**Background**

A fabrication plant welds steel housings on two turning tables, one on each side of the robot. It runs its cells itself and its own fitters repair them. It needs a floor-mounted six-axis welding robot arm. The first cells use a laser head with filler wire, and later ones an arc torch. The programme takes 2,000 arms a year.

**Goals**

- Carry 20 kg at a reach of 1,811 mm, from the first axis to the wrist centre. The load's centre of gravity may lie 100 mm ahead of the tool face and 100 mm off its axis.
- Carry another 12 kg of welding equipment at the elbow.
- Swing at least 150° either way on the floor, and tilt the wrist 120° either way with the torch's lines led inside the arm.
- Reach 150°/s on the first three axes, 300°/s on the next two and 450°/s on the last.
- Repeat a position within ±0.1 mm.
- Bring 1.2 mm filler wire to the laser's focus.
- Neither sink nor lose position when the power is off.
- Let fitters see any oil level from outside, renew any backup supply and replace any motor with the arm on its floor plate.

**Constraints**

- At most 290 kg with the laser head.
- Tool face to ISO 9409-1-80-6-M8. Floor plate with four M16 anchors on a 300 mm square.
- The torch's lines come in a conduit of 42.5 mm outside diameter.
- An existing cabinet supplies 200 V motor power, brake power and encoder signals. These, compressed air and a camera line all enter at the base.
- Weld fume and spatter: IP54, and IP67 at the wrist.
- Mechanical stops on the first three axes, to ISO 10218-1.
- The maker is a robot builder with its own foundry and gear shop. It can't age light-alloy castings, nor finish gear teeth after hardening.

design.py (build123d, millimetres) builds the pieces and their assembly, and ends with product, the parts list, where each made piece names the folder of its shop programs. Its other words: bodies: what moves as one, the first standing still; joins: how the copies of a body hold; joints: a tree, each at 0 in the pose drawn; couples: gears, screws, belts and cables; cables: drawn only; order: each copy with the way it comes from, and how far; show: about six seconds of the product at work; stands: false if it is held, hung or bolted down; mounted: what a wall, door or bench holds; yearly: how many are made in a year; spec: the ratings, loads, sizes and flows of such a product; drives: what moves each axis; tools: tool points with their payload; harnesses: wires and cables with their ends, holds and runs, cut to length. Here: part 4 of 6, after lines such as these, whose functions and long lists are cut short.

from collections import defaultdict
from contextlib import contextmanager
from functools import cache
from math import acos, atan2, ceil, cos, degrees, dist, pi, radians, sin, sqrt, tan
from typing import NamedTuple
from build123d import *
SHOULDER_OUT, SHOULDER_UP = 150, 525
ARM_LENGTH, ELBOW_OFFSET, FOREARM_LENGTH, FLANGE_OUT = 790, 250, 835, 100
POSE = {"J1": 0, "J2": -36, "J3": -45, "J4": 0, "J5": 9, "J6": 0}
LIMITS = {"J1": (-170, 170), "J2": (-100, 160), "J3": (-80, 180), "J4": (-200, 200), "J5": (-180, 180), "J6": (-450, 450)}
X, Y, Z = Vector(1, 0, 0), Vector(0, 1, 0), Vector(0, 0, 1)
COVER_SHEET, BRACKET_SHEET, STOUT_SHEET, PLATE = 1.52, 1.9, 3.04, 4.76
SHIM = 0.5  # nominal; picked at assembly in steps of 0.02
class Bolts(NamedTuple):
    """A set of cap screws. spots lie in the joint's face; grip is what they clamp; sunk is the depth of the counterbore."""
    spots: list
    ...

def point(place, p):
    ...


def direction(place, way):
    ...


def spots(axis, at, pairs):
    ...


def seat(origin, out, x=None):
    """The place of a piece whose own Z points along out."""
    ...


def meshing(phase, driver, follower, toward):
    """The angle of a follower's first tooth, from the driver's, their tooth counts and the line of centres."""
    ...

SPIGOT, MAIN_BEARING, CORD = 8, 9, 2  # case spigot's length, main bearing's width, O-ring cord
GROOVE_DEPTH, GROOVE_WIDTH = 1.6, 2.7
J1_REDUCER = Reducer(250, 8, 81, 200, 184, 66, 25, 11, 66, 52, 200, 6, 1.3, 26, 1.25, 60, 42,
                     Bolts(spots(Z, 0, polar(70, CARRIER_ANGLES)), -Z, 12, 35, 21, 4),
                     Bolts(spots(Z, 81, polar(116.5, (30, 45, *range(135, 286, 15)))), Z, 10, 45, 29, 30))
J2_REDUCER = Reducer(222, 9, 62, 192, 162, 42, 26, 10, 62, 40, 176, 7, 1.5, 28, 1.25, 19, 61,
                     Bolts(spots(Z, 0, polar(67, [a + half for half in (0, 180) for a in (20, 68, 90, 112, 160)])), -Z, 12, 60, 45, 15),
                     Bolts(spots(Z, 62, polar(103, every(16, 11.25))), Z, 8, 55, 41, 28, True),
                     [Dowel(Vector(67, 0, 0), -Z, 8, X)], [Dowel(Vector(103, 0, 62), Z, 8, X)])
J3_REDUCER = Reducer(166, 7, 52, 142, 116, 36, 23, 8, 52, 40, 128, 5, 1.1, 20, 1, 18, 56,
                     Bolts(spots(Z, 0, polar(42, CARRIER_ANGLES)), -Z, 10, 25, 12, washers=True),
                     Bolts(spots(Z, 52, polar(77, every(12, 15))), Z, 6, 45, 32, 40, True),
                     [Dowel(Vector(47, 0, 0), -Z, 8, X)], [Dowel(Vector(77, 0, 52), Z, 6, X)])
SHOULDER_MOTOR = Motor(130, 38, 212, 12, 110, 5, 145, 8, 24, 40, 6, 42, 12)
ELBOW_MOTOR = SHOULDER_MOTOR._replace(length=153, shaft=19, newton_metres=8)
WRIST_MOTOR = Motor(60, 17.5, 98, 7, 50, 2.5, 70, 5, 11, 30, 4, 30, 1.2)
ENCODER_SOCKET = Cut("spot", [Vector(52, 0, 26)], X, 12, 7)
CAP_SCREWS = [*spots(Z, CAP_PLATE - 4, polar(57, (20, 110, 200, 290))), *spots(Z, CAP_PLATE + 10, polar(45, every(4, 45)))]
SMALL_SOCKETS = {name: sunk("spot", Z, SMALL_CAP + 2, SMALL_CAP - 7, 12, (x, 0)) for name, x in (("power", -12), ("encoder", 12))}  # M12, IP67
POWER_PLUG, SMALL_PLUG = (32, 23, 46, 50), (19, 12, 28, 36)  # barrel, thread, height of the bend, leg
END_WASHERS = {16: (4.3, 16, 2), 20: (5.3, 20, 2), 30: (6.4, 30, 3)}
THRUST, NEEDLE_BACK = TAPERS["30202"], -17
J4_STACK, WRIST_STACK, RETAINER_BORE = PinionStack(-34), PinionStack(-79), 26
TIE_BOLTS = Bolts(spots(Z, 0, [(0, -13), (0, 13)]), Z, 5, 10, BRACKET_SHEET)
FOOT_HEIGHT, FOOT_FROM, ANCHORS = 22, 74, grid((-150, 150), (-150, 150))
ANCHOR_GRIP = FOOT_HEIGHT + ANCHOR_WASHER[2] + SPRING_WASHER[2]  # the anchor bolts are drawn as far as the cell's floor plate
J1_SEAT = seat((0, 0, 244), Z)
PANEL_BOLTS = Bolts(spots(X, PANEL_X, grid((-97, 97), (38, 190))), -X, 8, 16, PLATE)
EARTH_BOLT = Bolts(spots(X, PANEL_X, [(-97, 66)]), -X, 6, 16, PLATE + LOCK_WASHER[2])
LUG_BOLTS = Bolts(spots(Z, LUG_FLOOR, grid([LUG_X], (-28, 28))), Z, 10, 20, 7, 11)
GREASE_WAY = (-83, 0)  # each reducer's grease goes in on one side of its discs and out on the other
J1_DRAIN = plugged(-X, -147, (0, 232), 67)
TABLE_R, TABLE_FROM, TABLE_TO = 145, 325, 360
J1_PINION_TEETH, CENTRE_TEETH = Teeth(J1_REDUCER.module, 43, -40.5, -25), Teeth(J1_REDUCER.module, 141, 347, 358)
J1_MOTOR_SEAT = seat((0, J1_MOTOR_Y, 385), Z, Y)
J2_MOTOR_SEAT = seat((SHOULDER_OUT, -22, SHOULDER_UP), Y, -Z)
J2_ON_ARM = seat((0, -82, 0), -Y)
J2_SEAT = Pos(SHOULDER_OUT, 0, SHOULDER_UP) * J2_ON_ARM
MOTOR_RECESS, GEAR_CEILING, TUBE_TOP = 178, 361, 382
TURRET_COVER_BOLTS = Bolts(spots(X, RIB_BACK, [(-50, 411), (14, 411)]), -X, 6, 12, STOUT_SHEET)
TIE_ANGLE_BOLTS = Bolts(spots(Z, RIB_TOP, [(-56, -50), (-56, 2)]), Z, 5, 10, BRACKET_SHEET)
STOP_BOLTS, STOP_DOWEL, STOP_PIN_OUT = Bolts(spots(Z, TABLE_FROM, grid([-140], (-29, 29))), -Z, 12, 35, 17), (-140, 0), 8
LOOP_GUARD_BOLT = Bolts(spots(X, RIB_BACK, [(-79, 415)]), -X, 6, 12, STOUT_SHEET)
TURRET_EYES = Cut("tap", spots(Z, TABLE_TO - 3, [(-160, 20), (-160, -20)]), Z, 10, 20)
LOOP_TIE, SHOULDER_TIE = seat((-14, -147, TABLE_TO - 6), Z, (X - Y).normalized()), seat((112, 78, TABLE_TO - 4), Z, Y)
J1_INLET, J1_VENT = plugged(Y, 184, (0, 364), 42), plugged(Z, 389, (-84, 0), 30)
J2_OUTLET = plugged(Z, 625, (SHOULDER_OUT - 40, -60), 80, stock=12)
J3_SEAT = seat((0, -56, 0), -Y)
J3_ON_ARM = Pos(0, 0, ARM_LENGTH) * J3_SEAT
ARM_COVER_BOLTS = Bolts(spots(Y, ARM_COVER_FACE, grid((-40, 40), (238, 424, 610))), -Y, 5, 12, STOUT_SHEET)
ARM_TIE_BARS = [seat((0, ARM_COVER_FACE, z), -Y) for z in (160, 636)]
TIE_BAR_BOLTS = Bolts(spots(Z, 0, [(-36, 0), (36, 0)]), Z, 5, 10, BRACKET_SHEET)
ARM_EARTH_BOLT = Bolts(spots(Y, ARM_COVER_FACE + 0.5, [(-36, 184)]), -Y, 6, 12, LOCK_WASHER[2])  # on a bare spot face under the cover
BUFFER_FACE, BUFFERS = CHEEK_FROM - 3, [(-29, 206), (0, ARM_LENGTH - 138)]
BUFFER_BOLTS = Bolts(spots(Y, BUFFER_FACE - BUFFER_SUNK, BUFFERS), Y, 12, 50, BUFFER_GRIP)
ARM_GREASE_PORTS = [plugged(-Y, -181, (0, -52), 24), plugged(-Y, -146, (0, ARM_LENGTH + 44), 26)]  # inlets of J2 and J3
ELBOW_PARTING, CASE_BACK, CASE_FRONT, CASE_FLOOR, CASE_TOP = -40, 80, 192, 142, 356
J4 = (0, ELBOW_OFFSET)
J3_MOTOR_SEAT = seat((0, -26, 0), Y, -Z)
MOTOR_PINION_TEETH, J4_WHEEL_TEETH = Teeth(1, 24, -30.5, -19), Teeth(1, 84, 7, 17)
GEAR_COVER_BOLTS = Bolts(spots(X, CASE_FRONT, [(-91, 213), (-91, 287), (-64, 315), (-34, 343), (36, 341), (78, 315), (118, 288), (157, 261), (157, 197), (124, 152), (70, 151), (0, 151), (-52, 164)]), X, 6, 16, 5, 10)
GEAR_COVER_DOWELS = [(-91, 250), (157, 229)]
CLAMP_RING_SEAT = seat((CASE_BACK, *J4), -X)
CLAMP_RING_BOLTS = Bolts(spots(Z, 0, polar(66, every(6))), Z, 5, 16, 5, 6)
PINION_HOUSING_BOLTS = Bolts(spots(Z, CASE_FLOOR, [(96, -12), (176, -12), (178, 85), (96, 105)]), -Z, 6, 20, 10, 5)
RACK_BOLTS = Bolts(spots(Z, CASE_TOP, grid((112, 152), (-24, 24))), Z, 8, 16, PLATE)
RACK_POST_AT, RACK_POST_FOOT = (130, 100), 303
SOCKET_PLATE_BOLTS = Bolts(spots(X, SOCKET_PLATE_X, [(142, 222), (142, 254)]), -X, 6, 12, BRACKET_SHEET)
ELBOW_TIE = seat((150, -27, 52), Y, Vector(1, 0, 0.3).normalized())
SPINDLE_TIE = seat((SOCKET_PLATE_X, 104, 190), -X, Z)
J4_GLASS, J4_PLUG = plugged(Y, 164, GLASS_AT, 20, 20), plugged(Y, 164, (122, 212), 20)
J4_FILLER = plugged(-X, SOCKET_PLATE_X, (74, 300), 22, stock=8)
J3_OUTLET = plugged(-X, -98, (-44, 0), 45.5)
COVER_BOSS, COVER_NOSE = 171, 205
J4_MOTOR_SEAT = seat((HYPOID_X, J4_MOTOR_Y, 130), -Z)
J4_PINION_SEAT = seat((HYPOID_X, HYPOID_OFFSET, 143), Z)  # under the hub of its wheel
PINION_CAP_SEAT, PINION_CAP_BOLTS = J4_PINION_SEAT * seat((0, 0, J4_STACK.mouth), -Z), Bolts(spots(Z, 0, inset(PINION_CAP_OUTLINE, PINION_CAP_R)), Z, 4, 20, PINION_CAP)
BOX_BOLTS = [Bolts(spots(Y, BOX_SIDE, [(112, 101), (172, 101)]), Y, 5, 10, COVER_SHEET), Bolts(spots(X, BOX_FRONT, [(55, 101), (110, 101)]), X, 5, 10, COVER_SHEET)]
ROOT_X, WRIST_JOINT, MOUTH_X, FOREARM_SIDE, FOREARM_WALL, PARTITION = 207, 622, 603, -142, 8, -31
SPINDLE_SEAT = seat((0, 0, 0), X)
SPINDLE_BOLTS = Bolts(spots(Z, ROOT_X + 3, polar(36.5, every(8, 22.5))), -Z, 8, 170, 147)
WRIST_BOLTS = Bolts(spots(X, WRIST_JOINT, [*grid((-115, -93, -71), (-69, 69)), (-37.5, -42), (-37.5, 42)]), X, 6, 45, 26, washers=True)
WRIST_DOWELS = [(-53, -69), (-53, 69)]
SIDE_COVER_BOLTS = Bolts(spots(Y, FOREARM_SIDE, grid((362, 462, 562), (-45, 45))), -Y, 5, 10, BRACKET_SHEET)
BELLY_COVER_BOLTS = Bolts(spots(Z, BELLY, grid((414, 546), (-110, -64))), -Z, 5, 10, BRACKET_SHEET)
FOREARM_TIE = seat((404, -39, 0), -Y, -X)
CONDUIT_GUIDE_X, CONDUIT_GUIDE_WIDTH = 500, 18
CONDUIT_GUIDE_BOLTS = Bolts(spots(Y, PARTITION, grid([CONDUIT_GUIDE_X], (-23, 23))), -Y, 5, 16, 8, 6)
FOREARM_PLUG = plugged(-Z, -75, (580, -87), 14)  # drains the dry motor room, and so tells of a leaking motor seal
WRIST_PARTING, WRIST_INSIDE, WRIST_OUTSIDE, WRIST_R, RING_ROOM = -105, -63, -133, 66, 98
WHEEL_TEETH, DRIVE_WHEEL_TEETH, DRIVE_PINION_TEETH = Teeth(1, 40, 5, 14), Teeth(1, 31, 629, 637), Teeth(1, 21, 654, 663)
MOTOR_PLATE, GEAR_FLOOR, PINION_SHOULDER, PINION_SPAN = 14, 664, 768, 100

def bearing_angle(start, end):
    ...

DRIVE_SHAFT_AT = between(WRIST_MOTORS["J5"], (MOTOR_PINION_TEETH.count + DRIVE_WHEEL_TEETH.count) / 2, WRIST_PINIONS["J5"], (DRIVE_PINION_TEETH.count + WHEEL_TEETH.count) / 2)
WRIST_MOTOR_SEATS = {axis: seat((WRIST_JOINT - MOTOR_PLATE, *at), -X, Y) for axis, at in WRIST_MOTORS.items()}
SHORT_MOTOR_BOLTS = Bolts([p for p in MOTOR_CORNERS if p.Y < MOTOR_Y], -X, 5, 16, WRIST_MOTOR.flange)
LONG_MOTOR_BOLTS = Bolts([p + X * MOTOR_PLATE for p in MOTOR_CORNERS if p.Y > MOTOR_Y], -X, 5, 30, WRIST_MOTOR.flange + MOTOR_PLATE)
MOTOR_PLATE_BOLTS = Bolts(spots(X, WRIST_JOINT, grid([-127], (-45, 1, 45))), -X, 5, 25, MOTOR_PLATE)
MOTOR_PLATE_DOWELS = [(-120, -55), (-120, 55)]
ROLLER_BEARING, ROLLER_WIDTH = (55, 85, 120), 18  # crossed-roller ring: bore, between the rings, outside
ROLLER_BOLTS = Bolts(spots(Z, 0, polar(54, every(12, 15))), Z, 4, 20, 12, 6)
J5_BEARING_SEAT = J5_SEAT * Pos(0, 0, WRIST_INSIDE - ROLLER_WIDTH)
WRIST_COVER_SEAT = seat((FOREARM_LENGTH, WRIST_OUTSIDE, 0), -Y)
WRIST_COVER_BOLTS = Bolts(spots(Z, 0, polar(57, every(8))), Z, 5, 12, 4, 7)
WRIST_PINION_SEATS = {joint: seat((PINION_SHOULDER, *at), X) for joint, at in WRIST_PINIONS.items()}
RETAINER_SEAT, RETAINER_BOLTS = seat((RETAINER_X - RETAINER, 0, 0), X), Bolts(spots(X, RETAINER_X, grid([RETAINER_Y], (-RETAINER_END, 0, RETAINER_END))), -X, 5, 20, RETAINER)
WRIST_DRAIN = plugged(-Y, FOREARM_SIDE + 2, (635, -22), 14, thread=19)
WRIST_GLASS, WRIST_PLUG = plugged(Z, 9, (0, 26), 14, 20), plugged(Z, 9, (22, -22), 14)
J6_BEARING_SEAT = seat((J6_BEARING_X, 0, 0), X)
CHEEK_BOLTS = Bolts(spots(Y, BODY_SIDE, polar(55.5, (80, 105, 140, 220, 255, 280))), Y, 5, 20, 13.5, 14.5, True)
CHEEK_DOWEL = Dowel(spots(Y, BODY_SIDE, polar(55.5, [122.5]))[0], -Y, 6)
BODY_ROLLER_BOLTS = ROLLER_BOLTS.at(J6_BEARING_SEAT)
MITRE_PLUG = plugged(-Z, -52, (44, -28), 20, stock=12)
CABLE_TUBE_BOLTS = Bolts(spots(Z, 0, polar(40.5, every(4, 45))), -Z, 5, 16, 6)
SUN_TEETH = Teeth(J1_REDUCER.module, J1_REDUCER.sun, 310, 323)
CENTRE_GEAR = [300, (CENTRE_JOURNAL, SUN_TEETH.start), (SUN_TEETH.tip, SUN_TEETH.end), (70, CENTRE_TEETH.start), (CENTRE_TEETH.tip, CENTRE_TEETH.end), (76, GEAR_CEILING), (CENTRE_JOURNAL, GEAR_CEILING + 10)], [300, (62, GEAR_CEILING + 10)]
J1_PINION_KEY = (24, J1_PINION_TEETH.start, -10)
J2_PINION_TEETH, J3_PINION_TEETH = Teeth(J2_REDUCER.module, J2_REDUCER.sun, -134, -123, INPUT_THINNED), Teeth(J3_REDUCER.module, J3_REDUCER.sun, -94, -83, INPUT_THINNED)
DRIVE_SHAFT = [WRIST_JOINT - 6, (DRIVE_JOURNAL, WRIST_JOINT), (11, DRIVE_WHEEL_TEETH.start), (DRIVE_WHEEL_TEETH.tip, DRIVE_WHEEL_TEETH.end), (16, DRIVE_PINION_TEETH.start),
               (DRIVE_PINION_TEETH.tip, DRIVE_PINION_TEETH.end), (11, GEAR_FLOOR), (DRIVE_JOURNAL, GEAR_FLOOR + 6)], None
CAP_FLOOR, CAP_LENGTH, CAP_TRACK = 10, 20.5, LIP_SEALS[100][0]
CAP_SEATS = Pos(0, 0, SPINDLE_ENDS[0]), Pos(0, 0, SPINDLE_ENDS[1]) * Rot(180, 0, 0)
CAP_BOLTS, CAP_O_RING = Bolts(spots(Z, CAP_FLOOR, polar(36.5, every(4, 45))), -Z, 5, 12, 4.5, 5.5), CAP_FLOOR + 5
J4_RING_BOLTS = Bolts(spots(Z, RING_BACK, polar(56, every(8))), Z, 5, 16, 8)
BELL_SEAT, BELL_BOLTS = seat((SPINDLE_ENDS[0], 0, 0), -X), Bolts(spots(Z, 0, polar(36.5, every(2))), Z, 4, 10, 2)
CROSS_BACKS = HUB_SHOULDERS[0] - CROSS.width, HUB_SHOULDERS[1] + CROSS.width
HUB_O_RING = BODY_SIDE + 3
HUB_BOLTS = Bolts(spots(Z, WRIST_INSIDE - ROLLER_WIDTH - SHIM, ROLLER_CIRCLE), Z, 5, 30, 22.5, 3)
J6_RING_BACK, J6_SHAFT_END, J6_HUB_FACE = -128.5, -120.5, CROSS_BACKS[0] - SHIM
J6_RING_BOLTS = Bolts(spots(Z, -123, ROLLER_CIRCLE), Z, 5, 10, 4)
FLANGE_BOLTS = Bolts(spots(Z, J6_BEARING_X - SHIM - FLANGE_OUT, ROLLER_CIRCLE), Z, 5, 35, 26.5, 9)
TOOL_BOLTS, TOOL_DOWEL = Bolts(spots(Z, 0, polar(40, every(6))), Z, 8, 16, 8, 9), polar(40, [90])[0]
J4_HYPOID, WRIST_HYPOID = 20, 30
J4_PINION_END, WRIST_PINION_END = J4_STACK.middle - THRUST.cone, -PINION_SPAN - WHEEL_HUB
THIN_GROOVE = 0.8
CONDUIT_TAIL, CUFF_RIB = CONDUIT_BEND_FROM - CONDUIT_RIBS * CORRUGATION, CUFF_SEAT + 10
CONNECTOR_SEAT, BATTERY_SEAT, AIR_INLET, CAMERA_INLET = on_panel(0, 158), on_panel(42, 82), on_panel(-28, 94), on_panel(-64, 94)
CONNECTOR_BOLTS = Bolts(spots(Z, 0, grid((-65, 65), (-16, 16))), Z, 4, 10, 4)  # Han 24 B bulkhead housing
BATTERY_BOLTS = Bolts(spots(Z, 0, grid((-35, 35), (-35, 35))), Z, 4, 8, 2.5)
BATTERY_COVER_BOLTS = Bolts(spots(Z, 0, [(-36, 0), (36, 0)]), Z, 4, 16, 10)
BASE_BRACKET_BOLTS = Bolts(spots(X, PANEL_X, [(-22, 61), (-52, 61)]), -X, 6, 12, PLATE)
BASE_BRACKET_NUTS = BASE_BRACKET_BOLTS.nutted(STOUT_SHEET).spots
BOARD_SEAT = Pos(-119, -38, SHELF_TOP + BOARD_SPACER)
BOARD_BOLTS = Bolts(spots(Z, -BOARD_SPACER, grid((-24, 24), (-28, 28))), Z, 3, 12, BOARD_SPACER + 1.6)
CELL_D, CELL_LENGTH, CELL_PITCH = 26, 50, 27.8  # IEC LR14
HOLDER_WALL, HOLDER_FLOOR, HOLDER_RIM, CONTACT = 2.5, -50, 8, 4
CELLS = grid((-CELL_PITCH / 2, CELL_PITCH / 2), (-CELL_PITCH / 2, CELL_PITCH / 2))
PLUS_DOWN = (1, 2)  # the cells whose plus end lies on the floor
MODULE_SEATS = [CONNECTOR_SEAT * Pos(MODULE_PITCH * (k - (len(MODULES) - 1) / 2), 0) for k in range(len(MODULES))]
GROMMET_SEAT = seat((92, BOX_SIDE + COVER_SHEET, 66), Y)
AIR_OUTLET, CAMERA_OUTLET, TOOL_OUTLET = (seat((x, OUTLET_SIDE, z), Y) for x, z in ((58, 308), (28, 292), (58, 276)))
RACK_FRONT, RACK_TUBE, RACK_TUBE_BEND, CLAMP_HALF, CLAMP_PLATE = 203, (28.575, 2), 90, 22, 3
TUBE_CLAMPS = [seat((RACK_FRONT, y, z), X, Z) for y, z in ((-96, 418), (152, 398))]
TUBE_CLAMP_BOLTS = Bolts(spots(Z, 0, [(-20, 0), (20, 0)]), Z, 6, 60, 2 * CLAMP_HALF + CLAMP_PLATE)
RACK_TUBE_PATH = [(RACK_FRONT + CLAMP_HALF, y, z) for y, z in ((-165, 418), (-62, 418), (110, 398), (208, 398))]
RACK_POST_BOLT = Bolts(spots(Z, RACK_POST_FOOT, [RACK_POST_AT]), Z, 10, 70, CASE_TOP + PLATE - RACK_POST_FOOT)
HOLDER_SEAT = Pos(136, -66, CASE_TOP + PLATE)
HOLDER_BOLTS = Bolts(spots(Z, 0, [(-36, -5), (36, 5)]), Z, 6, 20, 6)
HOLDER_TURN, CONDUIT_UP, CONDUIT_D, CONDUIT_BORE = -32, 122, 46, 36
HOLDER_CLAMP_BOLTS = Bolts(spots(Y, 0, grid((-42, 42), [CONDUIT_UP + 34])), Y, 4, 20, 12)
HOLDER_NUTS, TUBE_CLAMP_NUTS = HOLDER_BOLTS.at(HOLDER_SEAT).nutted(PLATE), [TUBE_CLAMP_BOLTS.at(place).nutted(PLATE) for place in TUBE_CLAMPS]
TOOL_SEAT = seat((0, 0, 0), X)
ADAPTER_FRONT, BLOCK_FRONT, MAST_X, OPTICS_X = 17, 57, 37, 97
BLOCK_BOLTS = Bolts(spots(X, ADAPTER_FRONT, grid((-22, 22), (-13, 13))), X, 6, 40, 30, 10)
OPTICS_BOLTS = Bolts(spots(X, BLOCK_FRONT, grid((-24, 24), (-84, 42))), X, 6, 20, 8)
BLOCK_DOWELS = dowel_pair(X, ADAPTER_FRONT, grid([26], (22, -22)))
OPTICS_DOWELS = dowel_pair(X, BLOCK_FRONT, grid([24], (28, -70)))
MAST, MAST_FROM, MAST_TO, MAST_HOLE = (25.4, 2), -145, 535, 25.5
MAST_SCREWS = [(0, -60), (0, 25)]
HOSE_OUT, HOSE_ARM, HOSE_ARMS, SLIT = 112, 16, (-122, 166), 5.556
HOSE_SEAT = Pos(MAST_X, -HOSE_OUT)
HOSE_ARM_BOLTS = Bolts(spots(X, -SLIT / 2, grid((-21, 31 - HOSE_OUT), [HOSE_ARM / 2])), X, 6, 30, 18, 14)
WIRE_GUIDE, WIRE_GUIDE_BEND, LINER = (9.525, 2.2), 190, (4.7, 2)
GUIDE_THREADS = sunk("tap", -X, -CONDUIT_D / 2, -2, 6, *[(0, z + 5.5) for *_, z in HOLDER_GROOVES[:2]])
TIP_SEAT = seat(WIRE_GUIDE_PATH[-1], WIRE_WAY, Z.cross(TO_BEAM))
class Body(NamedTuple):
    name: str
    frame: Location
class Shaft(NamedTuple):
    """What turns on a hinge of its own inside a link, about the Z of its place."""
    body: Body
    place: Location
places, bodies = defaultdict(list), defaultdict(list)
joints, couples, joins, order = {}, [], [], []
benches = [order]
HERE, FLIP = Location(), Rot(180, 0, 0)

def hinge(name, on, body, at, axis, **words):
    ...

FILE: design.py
def link(name, joint, on, at, axis):
    frame = on.frame * Location(at, tuple(axis), POSE[joint])
    return hinge(joint, on, Body(name, frame), at, axis, range=[limit - POSE[joint] for limit in LIMITS[joint]])


def shaft(name, on, place, **words):
    return Shaft(hinge(name, on, Body(name, on.frame), place.position, direction(place, Z), **words), place)


def couple(follower, driver, ratio, *between, **words):
    couples.append({"follows": follower.body.name, "drive": driver, "ratio": ratio, "between": between, **words})


def geared(name, on, place, teeth, driver, driver_teeth, *between, carried=1):
    """A shaft whose spur gear is turned into mesh with the driver's."""
    seen = place.inverse() * driver.place
    phase = meshing(bearing_angle((0, 0), tuple(direction(seen, X))), driver_teeth.count, teeth.count, bearing_angle(tuple(seen.position), (0, 0)))
    follower = shaft(name, on, place * Rot(0, 0, phase))
    couple(follower, driver.body.name, -carried * direction(seen, Z).Z * driver_teeth.count / teeth.count, *between)
    return follower


def place_copies(body, piece, at):
    first = len(places[piece])
    places[piece] += [body.frame * place for place in (at if isinstance(at, list) else [at])]
    names = [f"{piece}-{k + 1}" for k in range(first, len(places[piece]))]
    bodies[body.name] += names
    return names


def last(piece):
    return f"{piece}-{len(places[piece])}"


def fit(body, piece, at=HERE, way=Z, travel=60, join=None, together=()):
    """One step. way is in the piece's own frame, or is a list of moves, or says how a pliant piece gets there; together lists the other parts of a bought unit."""
    names = place_copies(body, piece, at)
    step = {"put": names + [name for part in together for name in place_copies(*part)]}
    if isinstance(way, list):
        step["path"] = [direction(places[piece][-1], move) for move in way]
    elif isinstance(way, str):
        step["in_place"] = way
    elif benches[-1]:
        step.update({"from": direction(places[piece][-1], way), "travel": travel})
    benches[-1].append(step)
    joins.extend([name, *join] for name in names if join)
    return names[0]


@contextmanager
def bench(name, body, way, travel):
    """What is fitted inside is built aside, and then goes on as one."""
    benches.append([])
    yield
    order.append({"group": name, "steps": benches.pop()})
    benches[-1].append({"put": ["@" + name], "from": direction(body.frame, way), "travel": travel})


def screw(body, bolts, at=HERE, kind="Screw"):
    bolts = bolts.at(at)
    return fit(body, f"{'Washer screw' if bolts.washers else kind} M{bolts.d}x{bolts.length}", [seat(head, bolts.out) for head in bolts.heads()], Z, bolts.length + bolts.sunk + 5)


def nuts(body, bolts):
    fit(body, "Nylon nut", [seat(p, -bolts.out) for p in bolts.spots], Z, 12)


def end_screw(on, z, d, length, washer=None):
    """It draws a hub or a stack of bearing rings onto the lower end of a shaft."""
    thickness = END_WASHERS[washer][-1] if washer else 0
    if washer:
        fit(on.body, f"End washer {washer}", on.place * Pos(0, 0, z - thickness), -Z, 20)
    screw(on.body, Bolts([Z * z], -Z, d, length, thickness), on.place)


def bearing(size, fixed, housing, turning, journal, at, way, travel=60):
    fit(fixed, f"Outer ring {size}", at, way, travel, (housing, "press"), [(turning, f"Inner ring {size}", at)])
    joins.append([last(f"Inner ring {size}"), journal, "press"])


def sliding_bearing(size, fixed, turning, journal, at, way):
    """It is pressed on by its inner ring, before its outer ring slides into the seat."""
    fit(turning, f"Inner ring {size}", at, way, 30, (journal, "press"), [(fixed, f"Outer ring {size}", at)])


def thrust_pair(fixed, pinion, journal, stack):
    """The cones are pressed on the pinion; the cups slide in the housing."""
    middle = pinion.place * Pos(0, 0, stack.middle)
    fit(pinion.body, "Cone 30202", middle, -Z, 80, (journal, "press"), [(fixed, "Cup 30202", middle)])
    fit(fixed, "Cup spacer", middle, -Z, 80)
    fit(pinion.body, "Cone 30202", middle * FLIP, Z, 80, (journal, "press"), [(fixed, "Cup 30202", middle * FLIP)])


def pinion_seat(fixed, housing, pinion, stack):
    fit(fixed, "Needle bearing", pinion.place * Pos(0, 0, NEEDLE_BACK), -Z, 150, (housing, "press"))
    fit(fixed, "Pinion shim", pinion.place * Pos(0, 0, stack.shoulder - SHIM), -Z, 90)


def roller_seals(fixed, turning, outer_seat, inner_seat):
    fit(fixed, "Lip seal 85", outer_seat * Pos(0, 0, ROLLER_WIDTH) * FLIP, -Z, 20, (last("Roller outer ring"), "press"))
    fit(fixed, "Outer roller O-ring", outer_seat * Pos(0, 0, THIN_GROOVE / 2), -Z, 20)
    fit(turning, "Inner roller O-ring", inner_seat * Pos(0, 0, ROLLER_WIDTH - THIN_GROOVE / 2), Z, 20)


def plug(body, cuts, piece="Screw plug", at=HERE):
    thread = cuts[1].at(at)
    fit(body, piece, seat(thread.spots[0], thread.out), Z, 25)


def dowels(body, host, axis, start, centres, way):
    fit(body, "Dowel 6x12", [seat(p, axis) for p in spots(axis, start, centres)], way, 25, (host, "press"))


def pin(body, host, pins, at=HERE):
    for dowel in pins:
        fit(body, f"Dowel {dowel.d}x{2 * dowel.d}", at * seat(dowel.spot - dowel.out * (dowel.d + 1), dowel.out), Z, 25, (host, "press"))


def reducer(joint, unit, carrier_on, case_on, place, sense, more=()):
    """Fits a reducer with its two O-rings to the link that holds its carrier, and gives its first crank."""
    case_place = case_on.frame.inverse() * carrier_on.frame * place * Rot(0, 0, sense * POSE[joint])
    turn = Rot(0, 0, sense * unit.pins * POSE[joint])
    cranks = [shaft(f"{joint} crank {k}", carrier_on, place * Pos(*at) * turn) for k, at in enumerate(unit.cranks, 1)]
    parts = [(case_on, f"{joint} reducer case", case_place), *more,
             (carrier_on, f"{joint} main bearing", [place * Pos(0, 0, unit.flange - 1) * FLIP, place * Pos(0, 0, unit.flange + 2 * unit.disc + 1)])]
    for k, crank in enumerate(cranks):
        eccentric = Pos(0, 0, unit.flange + k * unit.disc) * Rot(0, 0, 180 * k) * Pos(point(turn, X * unit.throw))
        disc = shaft(f"{joint} disc {k + 1}", cranks[0].body, place * Pos(*unit.cranks[0]) * eccentric, range=sorted(-sense * unit.pins * end for end in joints[joint]["range"]))
        parts += [(crank.body, f"{joint} crank", crank.place), (disc.body, f"{joint} disc", place * eccentric)]
        couple(crank, joint, sense * unit.pins, f"{joint} crank-{k + 1}", f"{joint} reducer case-1", unit=True)
        couple(disc, cranks[0].body.name, -1, f"{joint} disc-{k + 1}", f"{joint} crank-1", unit=True)
    with bench(f"{joint} reducer", carrier_on, direction(place, Z), 120):
        fit(carrier_on, f"{joint} reducer carrier", place, together=parts)
        fit(carrier_on, "Face O-ring", place * Pos(0, 0, GROOVE_DEPTH / 2), -Z, 20)
        fit(case_on, f"{joint} case O-ring", case_place * Pos(0, 0, unit.case_to + SPIGOT / 2), Z, 30)
        pin(carrier_on, f"{joint} reducer carrier-1", unit.carrier_dowels, place)
        pin(case_on, f"{joint} reducer case-1", unit.case_dowels, case_place)
    for half in (0, 1):  # crosswise
        screw(carrier_on, unit.carrier_bolts._replace(spots=unit.carrier_bolts.spots[half::2]), place)
    return cranks[0]


def servo(kind, motor, on, place, rotor, cap_turn=0):
    end = place * Pos(0, 0, motor.length) * Rot(0, 0, cap_turn)
    parts = [(rotor.body, f"{kind} rotor", rotor.place), (on, f"{kind} brake", place), (on, f"{kind} encoder cap", end), (on, f"{kind} encoder board", end)]
    if motor is not WRIST_MOTOR:
        parts += [(on, f"{kind} encoder socket", end), (on, f"{kind} cap screw", [end * Pos(p) for p in CAP_SCREWS])]
    fit(on, f"{kind} stator", place, together=parts)
    return end


def motor_seal(motor, on, place):
    fit(on, "Pilot O-ring" if motor is WRIST_MOTOR else "Face O-ring", place * Pos(0, 0, -motor.pilot_length - GROOVE_DEPTH / 2))


def wrist_servo(joint, on, place, rotor):
    motor_seal(WRIST_MOTOR, on, place)
    with bench(f"{joint} motor", on, direction(place, Z), 80):
        end = servo("Wrist", WRIST_MOTOR, on, place, rotor)
        fit(rotor.body, "Motor pinion", rotor.place, -Z, 40)
        end_screw(rotor, MOTOR_PINION_TEETH.start, 4, 12, 16)
    return end


BASE = Body("base", Rot(0, 0, -90))
TURRET = link("turret", "J1", BASE, (0, 0, 0), Z)
ARM = link("lower arm", "J2", TURRET, (SHOULDER_OUT, 0, SHOULDER_UP), Y)
ELBOW = link("elbow", "J3", ARM, (0, 0, ARM_LENGTH), -Y)
FOREARM = link("forearm", "J4", ELBOW, (0, 0, ELBOW_OFFSET), X)
WRIST = link("wrist", "J5", FOREARM, (FOREARM_LENGTH, 0, 0), -Y)
TOOL = link("tool", "J6", WRIST, (FLANGE_OUT, 0, 0), X)

# J1: the carrier stands still, the case turns with the turret, and the motor rides round the centre gear.
fit(BASE, "Base")
fit(BASE, "Stop lug", HERE, Z, 40)
screw(BASE, LUG_BOLTS)
fit(BASE, "Grease O-ring", J1_SEAT * Pos(*GREASE_WAY, GROOVE_DEPTH / 2), Z, 20)
CENTRE_BEARING_SEAT = Pos(0, 0, CENTRE_GEAR[0][0])
j1_crank = reducer("J1", J1_REDUCER, BASE, TURRET, J1_SEAT, 1, [(BASE, "J1 centre bearing", CENTRE_BEARING_SEAT)])
fit(BASE, "Tube O-ring", J1_SEAT * Pos(0, 0, GROOVE_WIDTH / 2), -Z, 260)
fit(BASE, "Cable tube", HERE, -Z, 390)
screw(BASE, CABLE_TUBE_BOLTS, J1_SEAT)
centre_gear = geared("J1 centre gear", TURRET, HERE, SUN_TEETH, j1_crank, J1_REDUCER.teeth, "Centre gear-1", "J1 crank-1", carried=1 + 1 / J1_REDUCER.ratio)
with bench("centre gear", TURRET, Z, 100):
    sliding_bearing("6814", TURRET, centre_gear.body, fit(centre_gear.body, "Centre gear", centre_gear.place), Pos(0, 0, GEAR_CEILING), Z)
with bench("turret", TURRET, Z, 120):
    fit(TURRET, "Turret")
    fit(TURRET, "Lip seal 58", Pos(0, 0, GEAR_CEILING + 21) * FLIP, Z, 70, ("Turret-1", "press"))
    fit(TURRET, "Wave washer 6814", Pos(0, 0, GEAR_CEILING + 12) * FLIP, Z, 60)
    fit(TURRET, "Dowel 12x24", Pos(*STOP_DOWEL, TABLE_FROM - STOP_PIN_OUT), -Z, 30, ("Turret-1", "press"))
    fit(TURRET, "Stop block", HERE, -X, 60)
    screw(TURRET, STOP_BOLTS, kind="Hex bolt")
    fit(TURRET, "Eye bolt", Pos(TURRET_EYES.spots[0]), Z, 40)
screw(TURRET, J1_REDUCER.case_bolts, J1_SEAT)
for tie in (LOOP_TIE, SHOULDER_TIE):
    fit(TURRET, "Tie bracket", tie, Z, 20)
    screw(TURRET, TIE_BOLTS, tie)
fit(TURRET, "Tie angle")
screw(TURRET, TIE_ANGLE_BOLTS)
j1_rotor = geared("J1 rotor", TURRET, J1_MOTOR_SEAT, J1_PINION_TEETH, centre_gear, CENTRE_TEETH, "J1 pinion-1", "Centre gear-1")
motor_seal(SHOULDER_MOTOR, TURRET, J1_MOTOR_SEAT)
with bench("J1 motor", TURRET, Z, 100):
    J1_CAP = servo("Shoulder", SHOULDER_MOTOR, TURRET, J1_MOTOR_SEAT, j1_rotor)
    fit(j1_rotor.body, "J1 pinion", j1_rotor.place, -Z)
    end_screw(j1_rotor, J1_PINION_KEY[1], 6, 16, 30)
screw(TURRET, SHOULDER_MOTOR.bolts(25), J1_MOTOR_SEAT)

# J2: the carrier is on the turret, the case on the lower arm.
j2_crank = reducer("J2", J2_REDUCER, TURRET, ARM, J2_SEAT, -1)
with bench("lower arm", ARM, -Y, 120):
    fit(ARM, "Lower arm")
    fit(ARM, "Stop buffer", [seat(p, Y) for p in spots(Y, BUFFER_FACE, BUFFERS)], Z, 30)
    screw(ARM, BUFFER_BOLTS)
    fit(ARM, "Tie bar", ARM_TIE_BARS, Z, 20)
    for at in ARM_TIE_BARS:
        screw(ARM, TIE_BAR_BOLTS, at)
    fit(ARM, "Lock washer", seat(ARM_EARTH_BOLT.spots[0], -Y), Z, 20)
    ARM_EARTH_SCREW = screw(ARM, ARM_EARTH_BOLT)
screw(ARM, J2_REDUCER.case_bolts, J2_ON_ARM)
j2_rotor = geared("J2 rotor", TURRET, J2_MOTOR_SEAT, J2_PINION_TEETH, j2_crank, J2_REDUCER.teeth, "J2 pinion-1", "J2 crank-1")
motor_seal(SHOULDER_MOTOR, TURRET, J2_MOTOR_SEAT)
with bench("J2 motor", TURRET, Y, 200):
    J2_CAP = servo("Shoulder", SHOULDER_MOTOR, TURRET, J2_MOTOR_SEAT, j2_rotor)
    fit(j2_rotor.body, "J2 pinion", j2_rotor.place, -Z)
    end_screw(j2_rotor, J2_PINION_TEETH.start, 6, 110)
screw(TURRET, SHOULDER_MOTOR.bolts(25), J2_MOTOR_SEAT)

# J3 and J4: the elbow is built on the bench with its hypoid gear and the J3 reducer.
SPINDLE_BODY = FOREARM._replace(frame=ELBOW.frame)
j4_pinion = shaft("J4 pinion", ELBOW, J4_PINION_SEAT)
# Each hypoid "unit" is a ring and a pinion bought as a lapped pair, and runs in the robot's own bearings
couple(j4_pinion, "J4", J4_HYPOID, "J4 hypoid pinion-1", "J4 hypoid ring-1", unit=True)
j4_rotor = geared("J4 rotor", ELBOW, J4_MOTOR_SEAT, MOTOR_PINION_TEETH, j4_pinion, J4_WHEEL_TEETH, "Motor pinion-1", "J4 wheel-1")
with bench("elbow", ELBOW, Y, 150):
    fit(ELBOW, "Elbow housing")
    dowels(ELBOW, "Elbow housing-1", X, CASE_FRONT - 7, GEAR_COVER_DOWELS, Z)
    with bench("J4 spindle", FOREARM, X, 150):
        fit(FOREARM, "J4 spindle", SPINDLE_SEAT)
        fit(FOREARM, "J4 hypoid ring", SPINDLE_SEAT, Z, 110)
        screw(FOREARM, J4_RING_BOLTS, SPINDLE_SEAT)
    fit(ELBOW, "Gear cover", HERE, X)
    screw(ELBOW, GEAR_COVER_BOLTS)
    for housing, end in zip(("Elbow housing-1", "Gear cover-1"), CAP_SEATS):
        cap = seat((0, *J4), X) * end
        bearing("71818", ELBOW, housing, SPINDLE_BODY, "J4 spindle-1", cap * Pos(0, 0, CAP_LENGTH + SHIM), -Z)
        fit(SPINDLE_BODY, "Spindle shim", cap * Pos(0, 0, CAP_LENGTH), -Z, 40)
        fit(SPINDLE_BODY, "Spindle O-ring", cap * Pos(0, 0, CAP_O_RING), -Z, 40)
        fit(SPINDLE_BODY, "Spindle cap", cap, -Z, 40)
        screw(SPINDLE_BODY, CAP_BOLTS, cap)
    fit(ELBOW, "Lip seal 100", seat((COVER_NOSE, *J4), -X), -Z, 30, ("Gear cover-1", "press"))
    fit(ELBOW, "Clamp ring", CLAMP_RING_SEAT, Z, 40)
    screw(ELBOW, CLAMP_RING_BOLTS, CLAMP_RING_SEAT)
    fit(ELBOW, "Lip seal 100", CLAMP_RING_SEAT * Pos(0, 0, 11) * FLIP, -Z, 30, ("Clamp ring-1", "press"))
    with bench("J4 pinion unit", ELBOW, -Z, 90):
        pinion_seat(ELBOW, fit(ELBOW, "Pinion housing"), j4_pinion, J4_STACK)
        fit(j4_pinion.body, "J4 wheel", J4_PINION_SEAT, Z, 20)
        journal = fit(j4_pinion.body, "J4 hypoid pinion", J4_PINION_SEAT, Z, 70)
        fit(j4_pinion.body, "Needle race", J4_PINION_SEAT * FLIP, Z, 70, (journal, "press"))
        thrust_pair(ELBOW, j4_pinion, journal, J4_STACK)
        end_screw(j4_pinion, J4_PINION_END, 5, 12, 20)
        fit(ELBOW, "Pinion shim", J4_PINION_SEAT * Pos(0, 0, J4_STACK.mouth), -Z, 20)
        fit(ELBOW, "Pinion cap", PINION_CAP_SEAT, Z, 20)
        screw(ELBOW, PINION_CAP_BOLTS, PINION_CAP_SEAT)
    screw(ELBOW, PINION_HOUSING_BOLTS)
    J4_CAP = wrist_servo("J4", ELBOW, J4_MOTOR_SEAT, j4_rotor)
    screw(ELBOW, WRIST_MOTOR.bolts(16), J4_MOTOR_SEAT)
    plug(ELBOW, J4_GLASS, "Sight glass")
    plug(ELBOW, J4_PLUG)
    plug(ELBOW, J4_FILLER)
    for tie in (ELBOW_TIE, SPINDLE_TIE):
        fit(ELBOW, "Tie bracket", tie, Z, 20)
        screw(ELBOW, TIE_BOLTS, tie)
    j3_crank = reducer("J3", J3_REDUCER, ELBOW, ARM, J3_SEAT, -1)
screw(ARM, J3_REDUCER.case_bolts, J3_ON_ARM)
j3_rotor = geared("J3 rotor", ELBOW, J3_MOTOR_SEAT, J3_PINION_TEETH, j3_crank, J3_REDUCER.teeth, "J3 pinion-1", "J3 crank-1")
fit(ELBOW, "J3 motor O-ring", J3_MOTOR_SEAT * Pos(0, 0, -GROOVE_DEPTH / 2))
with bench("J3 motor", ELBOW, Y, 200):
    J3_CAP = servo("Elbow", ELBOW_MOTOR, ELBOW, J3_MOTOR_SEAT, j3_rotor, -90)
    fit(j3_rotor.body, "J3 pinion", j3_rotor.place, -Z)
    end_screw(j3_rotor, J3_PINION_TEETH.start, 6, 70)
screw(ELBOW, ELBOW_MOTOR.bolts(25), J3_MOTOR_SEAT)
for on, cuts in ((BASE, J1_DRAIN), (TURRET, J1_INLET), (TURRET, J1_VENT), (TURRET, J2_OUTLET), (ELBOW, J3_OUTLET), *((ARM, port) for port in ARM_GREASE_PORTS)):
    plug(on, cuts)

# The forearm, with the conduit for process lines in its tunnel.
with bench("forearm", FOREARM, X, 60):
    fit(FOREARM, "Forearm")
    dowels(FOREARM, "Forearm-1", X, WRIST_JOINT - 7, WRIST_DOWELS, Z)
    fit(FOREARM, "Tie bracket", FOREARM_TIE, [Z * 30, X * -60, Z * 90])
    screw(FOREARM, TIE_BOLTS, FOREARM_TIE)
    plug(FOREARM, FOREARM_PLUG)
    with bench("wrist conduit", FOREARM, X, 230):
        fit(FOREARM, "Wrist conduit")
        fit(FOREARM, "Stop ring", SPINDLE_SEAT * Pos(0, 0, CONDUIT_GUIDE_X + CONDUIT_GUIDE_WIDTH / 2 + 3), Z, 230, ("Wrist conduit-1", "clamp"))  # hinged, with a rib in one groove; drawn plain
        fit(FOREARM, "Conduit guide", HERE, -X, 180)
        fit(FOREARM, "Stop ring", SPINDLE_SEAT * Pos(0, 0, CONDUIT_TAIL), -Z, 30, ("Wrist conduit-1", "clamp"))
    screw(FOREARM, CONDUIT_GUIDE_BOLTS)
screw(FOREARM, SPINDLE_BOLTS, SPINDLE_SEAT)
fit(FOREARM, "Bell mouth", BELL_SEAT, Z, 40)
screw(FOREARM, BELL_BOLTS, BELL_SEAT)

# J5: two spur stages and a hypoid set. J6: one spur stage, a hypoid set and a mitre pair.
pinions = {joint: shaft(f"{joint} pinion", FOREARM, place) for joint, place in WRIST_PINION_SEATS.items()}
j6_shaft = shaft("J6 shaft", WRIST, seat((0, 0, 0), Y))
couple(j6_shaft, "J6", 1, "Mitre pinion-1", "Mitre ring-1")
couple(pinions["J5"], "J5", WRIST_HYPOID, "Wrist hypoid pinion-1", "Wrist hypoid ring-1", unit=True)
couple(pinions["J6"], "J6 shaft", WRIST_HYPOID, "Wrist hypoid pinion-2", "Wrist hypoid ring-2", unit=True)
drive_shaft = geared("J5 drive shaft", FOREARM, seat((0, *DRIVE_SHAFT_AT), X), DRIVE_PINION_TEETH, pinions["J5"], WHEEL_TEETH, "J5 drive shaft-1", "Wrist wheel-1")
j5_rotor = geared("J5 rotor", FOREARM, WRIST_MOTOR_SEATS["J5"], MOTOR_PINION_TEETH, drive_shaft, DRIVE_WHEEL_TEETH, "Motor pinion-2", "J5 drive shaft-1")
j6_rotor = geared("J6 rotor", FOREARM, WRIST_MOTOR_SEATS["J6"], MOTOR_PINION_TEETH, pinions["J6"], WHEEL_TEETH, "Motor pinion-3", "Wrist wheel-2")
with bench("wrist", FOREARM, X, 200):
    fit(FOREARM, "Wrist housing")
    inner_seat = j6_shaft.place * Pos(0, 0, WRIST_INSIDE - ROLLER_WIDTH)
    with bench("J5 bearing", FOREARM, Y, 60):
        fit(FOREARM, "Roller outer ring", J5_BEARING_SEAT, together=[(WRIST, "Roller inner ring", inner_seat)])
        roller_seals(FOREARM, WRIST, J5_BEARING_SEAT, inner_seat)
    screw(FOREARM, ROLLER_BOLTS, J5_BEARING_SEAT)
    outer_cone, inner_cone = (j6_shaft.place * Pos(0, 0, z) * turn for z, turn in zip(CROSS_BACKS, (HERE, FLIP)))
    with bench("J5 hub", WRIST, Y, 90):
        fit(WRIST, "J5 hub", j6_shaft.place)
        for at in (outer_cone, inner_cone):
            fit(WRIST, "Cup 32005", at, -Z, 30, ("J5 hub-1", "press"))
    ring_seat = inner_seat * FLIP * Rot(0, 0, 30)
    fit(WRIST, "Ring shim", ring_seat, Z, 80)
    fit(WRIST, "Wrist hypoid ring", ring_seat * Pos(0, 0, SHIM), Z, 80)
    screw(WRIST, HUB_BOLTS, j6_shaft.place)
    for joint, pinion in pinions.items():
        pinion_seat(FOREARM, "Wrist housing-1", pinion, WRIST_STACK)
        with bench(f"{joint} pinion", FOREARM, -X, 200):
            thrust_pair(FOREARM, pinion, fit(pinion.body, "Wrist hypoid pinion", pinion.place), WRIST_STACK)
            fit(pinion.body, "Wrist spacer", pinion.place * Pos(0, 0, -PINION_SPAN), -Z)
        fit(FOREARM, "Pinion shim", pinion.place * Pos(0, 0, WRIST_STACK.mouth), -Z, 60)
    fit(FOREARM, "Wrist retainer", RETAINER_SEAT, -Z, 60)
    screw(FOREARM, RETAINER_BOLTS)
    for pinion, hub in ((pinions["J5"], Pos(0, 0, -PINION_SPAN) * FLIP), (pinions["J6"], Pos(0, 0, WRIST_PINION_END))):
        fit(pinion.body, "Wrist wheel", pinion.place * hub, direction(hub, -Z))
        end_screw(pinion, WRIST_PINION_END, 5, 12, 20)
    fit(FOREARM, "Wave washer 698", seat((GEAR_FLOOR + 7, *DRIVE_SHAFT_AT), -X))
    with bench("drive shaft", FOREARM, -X, 60):
        journal = fit(drive_shaft.body, "J5 drive shaft", drive_shaft.place)
        for z, way in ((GEAR_FLOOR, Z), (DRIVE_SHAFT[0][0], -Z)):
            sliding_bearing("698", FOREARM, drive_shaft.body, journal, drive_shaft.place * Pos(0, 0, z), way)
    dowels(FOREARM, "Wrist housing-1", X, WRIST_JOINT - 5, MOTOR_PLATE_DOWELS, -Z)
    fit(FOREARM, "Motor plate", HERE, -X, 30)
    screw(FOREARM, MOTOR_PLATE_BOLTS)
    J5_CAP, J6_CAP = (wrist_servo(joint, FOREARM, WRIST_MOTOR_SEATS[joint], rotor) for joint, rotor in (("J5", j5_rotor), ("J6", j6_rotor)))
    screw(FOREARM, SHORT_MOTOR_BOLTS)
    screw(FOREARM, LONG_MOTOR_BOLTS)
    with bench("cross shaft", WRIST, Y, 90):
        journal = fit(j6_shaft.body, "Mitre pinion", j6_shaft.place)
        fit(j6_shaft.body, "Pinion shim", inner_cone * Pos(0, 0, -SHIM), Z, 80)
        fit(j6_shaft.body, "Cone 32005", inner_cone, Z, 80, (journal, "press"))
        fit(j6_shaft.body, "J6 spacer", j6_shaft.place, -Z)
    fit(j6_shaft.body, "Cone 32005", outer_cone, -Z, 60, (journal, "press"))
    fit(j6_shaft.body, "Pinion shim", outer_cone * Pos(0, 0, -SHIM), -Z)
    with bench("J6 hub", WRIST, -Y, 70):
        fit(j6_shaft.body, "J6 hub", j6_shaft.place)
        fit(j6_shaft.body, "Wrist hypoid ring", j6_shaft.place * Pos(0, 0, J6_RING_BACK), -Z, 30)
        screw(j6_shaft.body, J6_RING_BOLTS, j6_shaft.place)
    end_screw(j6_shaft, J6_SHAFT_END, 6, 16, 30)
    fit(WRIST, "J5 hub O-ring", j6_shaft.place * Pos(0, 0, HUB_O_RING), Z, 40)
    with bench("wrist body", WRIST, Y, 80):
        fit(WRIST, "Wrist body")
        pin(WRIST, "Wrist body-1", [CHEEK_DOWEL])
        fit(WRIST, "Lip seal 55", seat((29, 0, 0), X), Z, 60, ("Wrist body-1", "press"))
        with bench("flange", WRIST, X, 70):
            inner_seat = Pos(-FLANGE_OUT, 0) * J6_BEARING_SEAT
            fit(WRIST, "Roller outer ring", J6_BEARING_SEAT, together=[(TOOL, "Roller inner ring", inner_seat)])
            roller_seals(WRIST, TOOL, J6_BEARING_SEAT, inner_seat)
            fit(TOOL, "Flange", TOOL_SEAT, Z, 70)
            fit(TOOL, "Ring shim", inner_seat * Pos(0, 0, -SHIM), -Z)
            fit(TOOL, "Mitre ring", seat((-FLANGE_OUT, 0, 0), -X))
            screw(TOOL, FLANGE_BOLTS, TOOL_SEAT)
        screw(WRIST, BODY_ROLLER_BOLTS)
    screw(WRIST, CHEEK_BOLTS)
    fit(FOREARM, "Wrist cover", WRIST_COVER_SEAT, Z, 30)
    screw(FOREARM, WRIST_COVER_BOLTS, WRIST_COVER_SEAT)
    plug(FOREARM, WRIST_GLASS, "Sight glass", WRIST_COVER_SEAT)
    plug(FOREARM, WRIST_PLUG, at=WRIST_COVER_SEAT)
    plug(FOREARM, WRIST_DRAIN)
    plug(WRIST, MITRE_PLUG)
screw(FOREARM, WRIST_BOLTS)
fit(TOOL, "Conduit cuff", TOOL_SEAT, Z, 30)


def bulkhead(body, piece, at, wall):
    fit(body, piece, at, Z, 40)
    fit(body, "Lock nut", at * Pos(0, 0, -wall) * FLIP, Z, 25)

# Outlets on the elbow.
with bench("socket plate", ELBOW, -X, 40):
    fit(ELBOW, "Socket plate")
    for piece, at in (("Air union", AIR_OUTLET), ("Signal socket", CAMERA_OUTLET), ("Signal socket", TOOL_OUTLET)):
        bulkhead(ELBOW, piece, at, BRACKET_SHEET)
screw(ELBOW, SOCKET_PLATE_BOLTS)


def angled_plug(on, host, by, socket, leg, way=Z):
    """Fits a plug, and gives the harness's end at it."""
    piece, (*_, height, length) = ("Power plug", POWER_PLUG) if by.startswith("M23") else ("Small plug", SMALL_PLUG)
    at = seat(socket.spots[0], socket.out, leg)
    return {"on": host, "drawn": fit(on, piece, at, way, 15), "by": by, "at": point(on.frame * at, (length, 0, height)), "out": direction(on.frame, leg)}


def motor_plugs(on, kind, number, motor, place, cap, brake_leg, power_leg, encoder_leg):
    power, brake = (socket.at(place) for socket in motor.sockets())
    return {"brake": angled_plug(on, f"{kind} stator-{number}", "M12 2", brake, brake_leg, [Z * 8, X * 150]),
            "power": angled_plug(on, f"{kind} stator-{number}", "M23 4", power, power_leg),
            "encoder": angled_plug(on, f"{kind} encoder socket-{number}", "M12 8", ENCODER_SOCKET.at(cap), encoder_leg)}


# The harness is laid outward from the shoulder: its base ends go down the J1 tube, the others up the lower arm. Then the covers close over it.
MOTOR_ENDS = {"J1": motor_plugs(TURRET, "Shoulder", 1, SHOULDER_MOTOR, J1_MOTOR_SEAT, J1_CAP, X, -Z, X),
              "J2": motor_plugs(TURRET, "Shoulder", 2, SHOULDER_MOTOR, J2_MOTOR_SEAT, J2_CAP, Y, -Y, -X),
              "J3": motor_plugs(ELBOW, "Elbow", 1, ELBOW_MOTOR, J3_MOTOR_SEAT, J3_CAP, X, X, Y)}
SMALL_MOTOR_PLUGS = {"power": "M12 power 6", "encoder": "M12 8"}
J4_ENDS = {name: angled_plug(ELBOW, "Wrist encoder cap-1", by, SMALL_SOCKETS[name].at(J4_CAP), -Y) for name, by in SMALL_MOTOR_PLUGS.items()}
fit(TURRET, "Turret cover", HERE, [Z * 40, X * -200])
screw(TURRET, TURRET_COVER_BOLTS)
fit(TURRET, "Loop guard", HERE, -X, 20)
screw(TURRET, LOOP_GUARD_BOLT)
for on, piece, bolts in ((ARM, "Arm cover", ARM_COVER_BOLTS), (FOREARM, "Forearm cover", SIDE_COVER_BOLTS), (FOREARM, "Belly cover", BELLY_COVER_BOLTS)):
    fit(on, piece, HERE, bolts.out, 30)
    screw(on, bolts)
fit(ELBOW, "Motor box", HERE, [X * 40, Y * 100])
for bolts in BOX_BOLTS:
    screw(ELBOW, bolts)
fit(ELBOW, "Grommet", GROMMET_SEAT, Z, 20, ("Motor box-1", "snap"))

# The connector panel takes the harness's plugs while it is still off the base, and then closes it.
with bench("panel", BASE, -X, 140):
    fit(BASE, "Connector panel")
    fit(BASE, "Connector housing", CONNECTOR_SEAT, Z, 40)
    for at in MODULE_SEATS:
        fit(BASE, "Contact module", at, -Z, 45, ("Connector housing-1", "snap"))
    screw(BASE, CONNECTOR_BOLTS, CONNECTOR_SEAT)
    bulkhead(BASE, "Air union", AIR_INLET, PLATE)
    bulkhead(BASE, "Signal socket", CAMERA_INLET, PLATE)
    fit(BASE, "Battery holder", BATTERY_SEAT, Z, 70)
    screw(BASE, BATTERY_BOLTS, BATTERY_SEAT)
    for pole, at in zip(("Minus", "Plus"), CELLS[::2]):
        fit(BASE, f"{pole} terminal", BATTERY_SEAT * Pos(*at, HOLDER_FLOOR), Z, 80, ("Battery holder-1", "press"))
    fit(BASE, "Cell bridge", BATTERY_SEAT * Pos(0, CELL_PITCH / 2, HOLDER_FLOOR), Z, 80, ("Battery holder-1", "press"))
    with bench("junction board", BASE, X, 60):
        fit(BASE, "Base bracket")
        fit(BASE, "Clinch nut", [seat(p, X) for p in BASE_BRACKET_NUTS], Z, 12, ("Base bracket-1", "press"))
        fit(BASE, "Board spacer", [BOARD_SEAT * Pos(p) for p in BOARD_BOLTS.spots], Z, 20)
        fit(BASE, "Junction board", BOARD_SEAT, Z, 30)
        screw(BASE, BOARD_BOLTS, BOARD_SEAT)
    screw(BASE, BASE_BRACKET_BOLTS)
screw(BASE, PANEL_BOLTS)
fit(BASE, "Lock washer", seat(EARTH_BOLT.spots[0] - X * PLATE, -X), Z, 20)
EARTH_SCREW = screw(BASE, EARTH_BOLT)
for k, at in enumerate(CELLS):
    down = k in PLUS_DOWN
    fit(BASE, "Cell", BATTERY_SEAT * Pos(*at, HOLDER_FLOOR + CONTACT + CELL_LENGTH * down) * (FLIP if down else HERE), -Z if down else Z, 70)
with bench("battery cover", BASE, -X, 30):
    fit(BASE, "Battery cover", BATTERY_SEAT)
    fit(BASE, "Cell bridge", [BATTERY_SEAT * seat((side * CELL_PITCH / 2, 0, HOLDER_RIM), -Z, Y * -side) for side in (-1, 1)], Z, 20, ("Battery cover-1", "press"))
screw(BASE, BATTERY_COVER_BOLTS, BATTERY_SEAT, "Slotted screw")
fit(BASE, "Connector hood", CONNECTOR_SEAT, Z, 40, ("Connector housing-1", "snap"))  # two levers swing over its pins; they are drawn fixed
AIR_FEED = AIR_INLET * Rot(0, 0, -40)  # the elbow swivels, and lets its hose pass under the camera's plug
fit(BASE, "Air elbow", AIR_FEED, Z, 30, ("Air union-2", "press"))  # the union grips its stem with a collet

# In the cell: anchor bolts, hose rack and laser head.
for x, y in ANCHORS:
    fit(BASE, "Anchor washer", Pos(x, y, FOOT_HEIGHT), Z, 20)
    fit(BASE, "Anchor bolt", Pos(x, y, ANCHOR_GRIP), Z, 55)
AIR_TAP = AIR_OUTLET * Rot(0, 0, -90)
fit(ELBOW, "Air elbow", AIR_TAP, Z, 30, ("Air union-1", "press"))
fit(ELBOW, "Rack post", Pos(*RACK_POST_AT, RACK_POST_FOOT))
fit(ELBOW, "Rack plate")
screw(ELBOW, RACK_BOLTS)
screw(ELBOW, RACK_POST_BOLT)
fit(ELBOW, "Clamp shell", TUBE_CLAMPS, Z, 30)
fit(ELBOW, "Rack tube", HERE, X, 40)
fit(ELBOW, "Clamp shell", [at * Pos(0, 0, 2 * CLAMP_HALF) * FLIP for at in TUBE_CLAMPS], -Z, 30, ("Rack tube-1", "clamp"))
fit(ELBOW, "Clamp plate", TUBE_CLAMPS, Z, 20)
for at, behind in zip(TUBE_CLAMPS, TUBE_CLAMP_NUTS):
    screw(ELBOW, TUBE_CLAMP_BOLTS, at)
    nuts(ELBOW, behind)
for at in (seat(RACK_TUBE_PATH[0], -Y), seat(RACK_TUBE_PATH[-1], Y)):
    fit(ELBOW, "Rack plug", at, Z, 20, ("Rack tube-1", "press"))
fit(ELBOW, "Conduit holder", HOLDER_SEAT)
screw(ELBOW, HOLDER_BOLTS, HOLDER_SEAT)
nuts(ELBOW, HOLDER_NUTS)
RACK_CONDUIT_SEAT = HOLDER_SEAT * Rot(0, 0, HOLDER_TURN)
fit(ELBOW, "Rack conduit", RACK_CONDUIT_SEAT, -X, 200, ("Conduit holder-1", "clamp"))
screw(ELBOW, HOLDER_CLAMP_BOLTS, RACK_CONDUIT_SEAT)
fit(TOOL, "Dowel 8x16", TOOL_SEAT * Pos(*TOOL_DOWEL, -8), Z, 25, ("Flange-1", "press"))
fit(TOOL, "Head adapter", TOOL_SEAT, Z, 30)
screw(TOOL, TOOL_BOLTS, TOOL_SEAT)
pin(TOOL, "Head adapter-1", BLOCK_DOWELS)
fit(TOOL, "Mast block", HERE, X, 30)
screw(TOOL, BLOCK_BOLTS)
pin(TOOL, "Mast block-1", OPTICS_DOWELS)
fit(TOOL, "Mast", Pos(MAST_X, 0), Z, 220)
fit(TOOL, "Set screw M6x6", [seat(p, X) for p in spots(X, MAST_X + MAST[0] / 2 + 6, MAST_SCREWS)], Z, 20)
for z in HOSE_ARMS:
    fit(TOOL, "Hose arm", Pos(MAST_X, 0, z), Z if z > 0 else -Z, MAST_TO - z + 5 if z > 0 else 45, ("Mast-1", "clamp"))
for at in (seat((MAST_X, 0, MAST_FROM), -Z), seat((MAST_X, 0, MAST_TO), Z)):
    fit(TOOL, "Mast plug", at, Z, 20, ("Mast-1", "press"))
fit(TOOL, "Guide holder", HOSE_SEAT, -Z, 40, ("Hose arm-1", "clamp"))
fit(TOOL, "Wire guide", HERE, -Z, 70)
fit(TOOL, "Set screw M6x12", [HOSE_SEAT * seat((-WIRE_GUIDE[0] / 2 - 12, 0, p.Z), -X) for p in GUIDE_THREADS.spots], Z, 25)
fit(TOOL, "Wire tip", TIP_SEAT, Z, 15)
fit(TOOL, "Wire liner", HERE, "threaded")
fit(TOOL, "Head conduit", HOSE_SEAT, Z, 300, ("Hose arm-2", "clamp"))
for z in HOSE_ARMS:
    screw(TOOL, HOSE_ARM_BOLTS, Pos(MAST_X, 0, z))
fit(TOOL, "Laser optics", HERE, X, 40, together=[(TOOL, "Lens drawer", HERE), (TOOL, "Process camera", HERE)])
screw(TOOL, OPTICS_BOLTS)


# ---------------------------------------------------------------- wiring
# The controller stands in a cabinet of its own, and everything but the camera, the air and the base's own earth comes in at the heavy-duty connector on the base.
#   Motor phases, 200 V, one servo amplifier each: J1 and J2 10 A, J3 5.5 A, J4 to J6 2.9 A; three times that for seconds.
#   Brakes, 90 V DC from the brake outputs: 0.35 A each, on J1 to J3 (own cables) and on J4 to J6 (in the motor cables).
#     Motor and brake cores cross the joints loose, in sleeves; before each plug they run in a round jacket, which its gland seals and grips.
#   Encoders, 5 V 1.8 A from the axis card, by way of the junction board: one thin 600 V cable each, with data, supply and backup inside its screen.
#   Screens: each has a pin of its own in every plug, from the encoder to the cabinet, and the board's metal spacers earth them at the base.
#   Backup, 6 V from four cells: through the junction board's resettable fuse and diode to all six encoders.
#   Tool signals and camera, 24 V 0.3 A each in like cables, and air at 6 bar: from the panel to the outlets on the elbow.
#     Camera and air go on by jumpers into the dress pack, and from its end to the camera's socket and the lens drawer
#   Earth: a core to each motor, and so to turret, elbow and forearm; a wire to the lower arm; a lead of its own to the base.
#   The cabinet's breakers and amplifiers limit every circuit that it feeds.
#   The stop buttons and the door switch open the cabinet's two contactors: drives and laser go dead, and the brakes close.
ENCODER_GROUPS = {"shoulder": ("J1", "J2"), "arm": ("J3", "J4", "J5", "J6")}
MOTOR_WIRES = {"J1": (2.5, 10), "J2": (2.5, 10), "J3": (1.5, 5.5), "J4": (0.75, 2.9), "J5": (0.75, 2.9), "J6": (0.75, 2.9)}
COLOURS = ("white", "brown", "green", "yellow", "grey", "pink", "blue", "red")
TRUNK_NETS = [net for side, supply in enumerate(("+5V", "0V")) for net in (*(f"{joint}_D{'+-'[side]}" for joint in POSE), *["SCREEN"] * 3, supply, supply)]
# Tool and camera have like sockets, so screen, 24 V and 0 V lie on the same pins in both.
TOOL_NETS = ("IN1", "IN2", "TOOL_SCREEN", "+24V", "TOOL_0V", "OUT1", "OUT2")
CAMERA_NETS = ("VIDEO+", "VIDEO-", "CAMERA_SCREEN", "CAMERA_24V", "CAMERA_0V", "TRIGGER")
# Where the jacket of each motor and brake cable begins, and the way on to its plug.
JACKETS = {"J1 power": (TURRET, (109, 145, 373), (-3, 20, -3)), "J1 brake": (TURRET, (117, 144, 382), (2, 20, 4)),
           "J2 power": (TURRET, (101, 25, 458), (10, 2, -17)), "J2 brake": (TURRET, (117, 145, 378), (6, 18, 2)),
           "J3 power": (ELBOW, (118, 6, 9), (-8, 5, -18)), "J3 brake": (ELBOW, (122, -10, 9), (-3, -2, -20)), "J4 power": (ELBOW, (127, -15, 31), (-11, -3, -16)),
           "J5 power": (FOREARM, (402, -77, 18), (10, -11, 13)), "J6 power": (FOREARM, (402, -77, -18), (10, -11, -13))}


def encoder_pins(group, joint):
    """Net and pin on the group's two-row header; each encoder takes three columns."""
    first, row = 3 * ENCODER_GROUPS[group].index(joint) + 1, 3 * len(ENCODER_GROUPS[group])
    columns = ((f"{joint}_D+", f"{joint}_D-"), ("SCREEN", "BACKUP"), ("+5V", "0V"))
    return [(net, first + k + side * row) for k, column in enumerate(columns) for side, net in enumerate(column)]
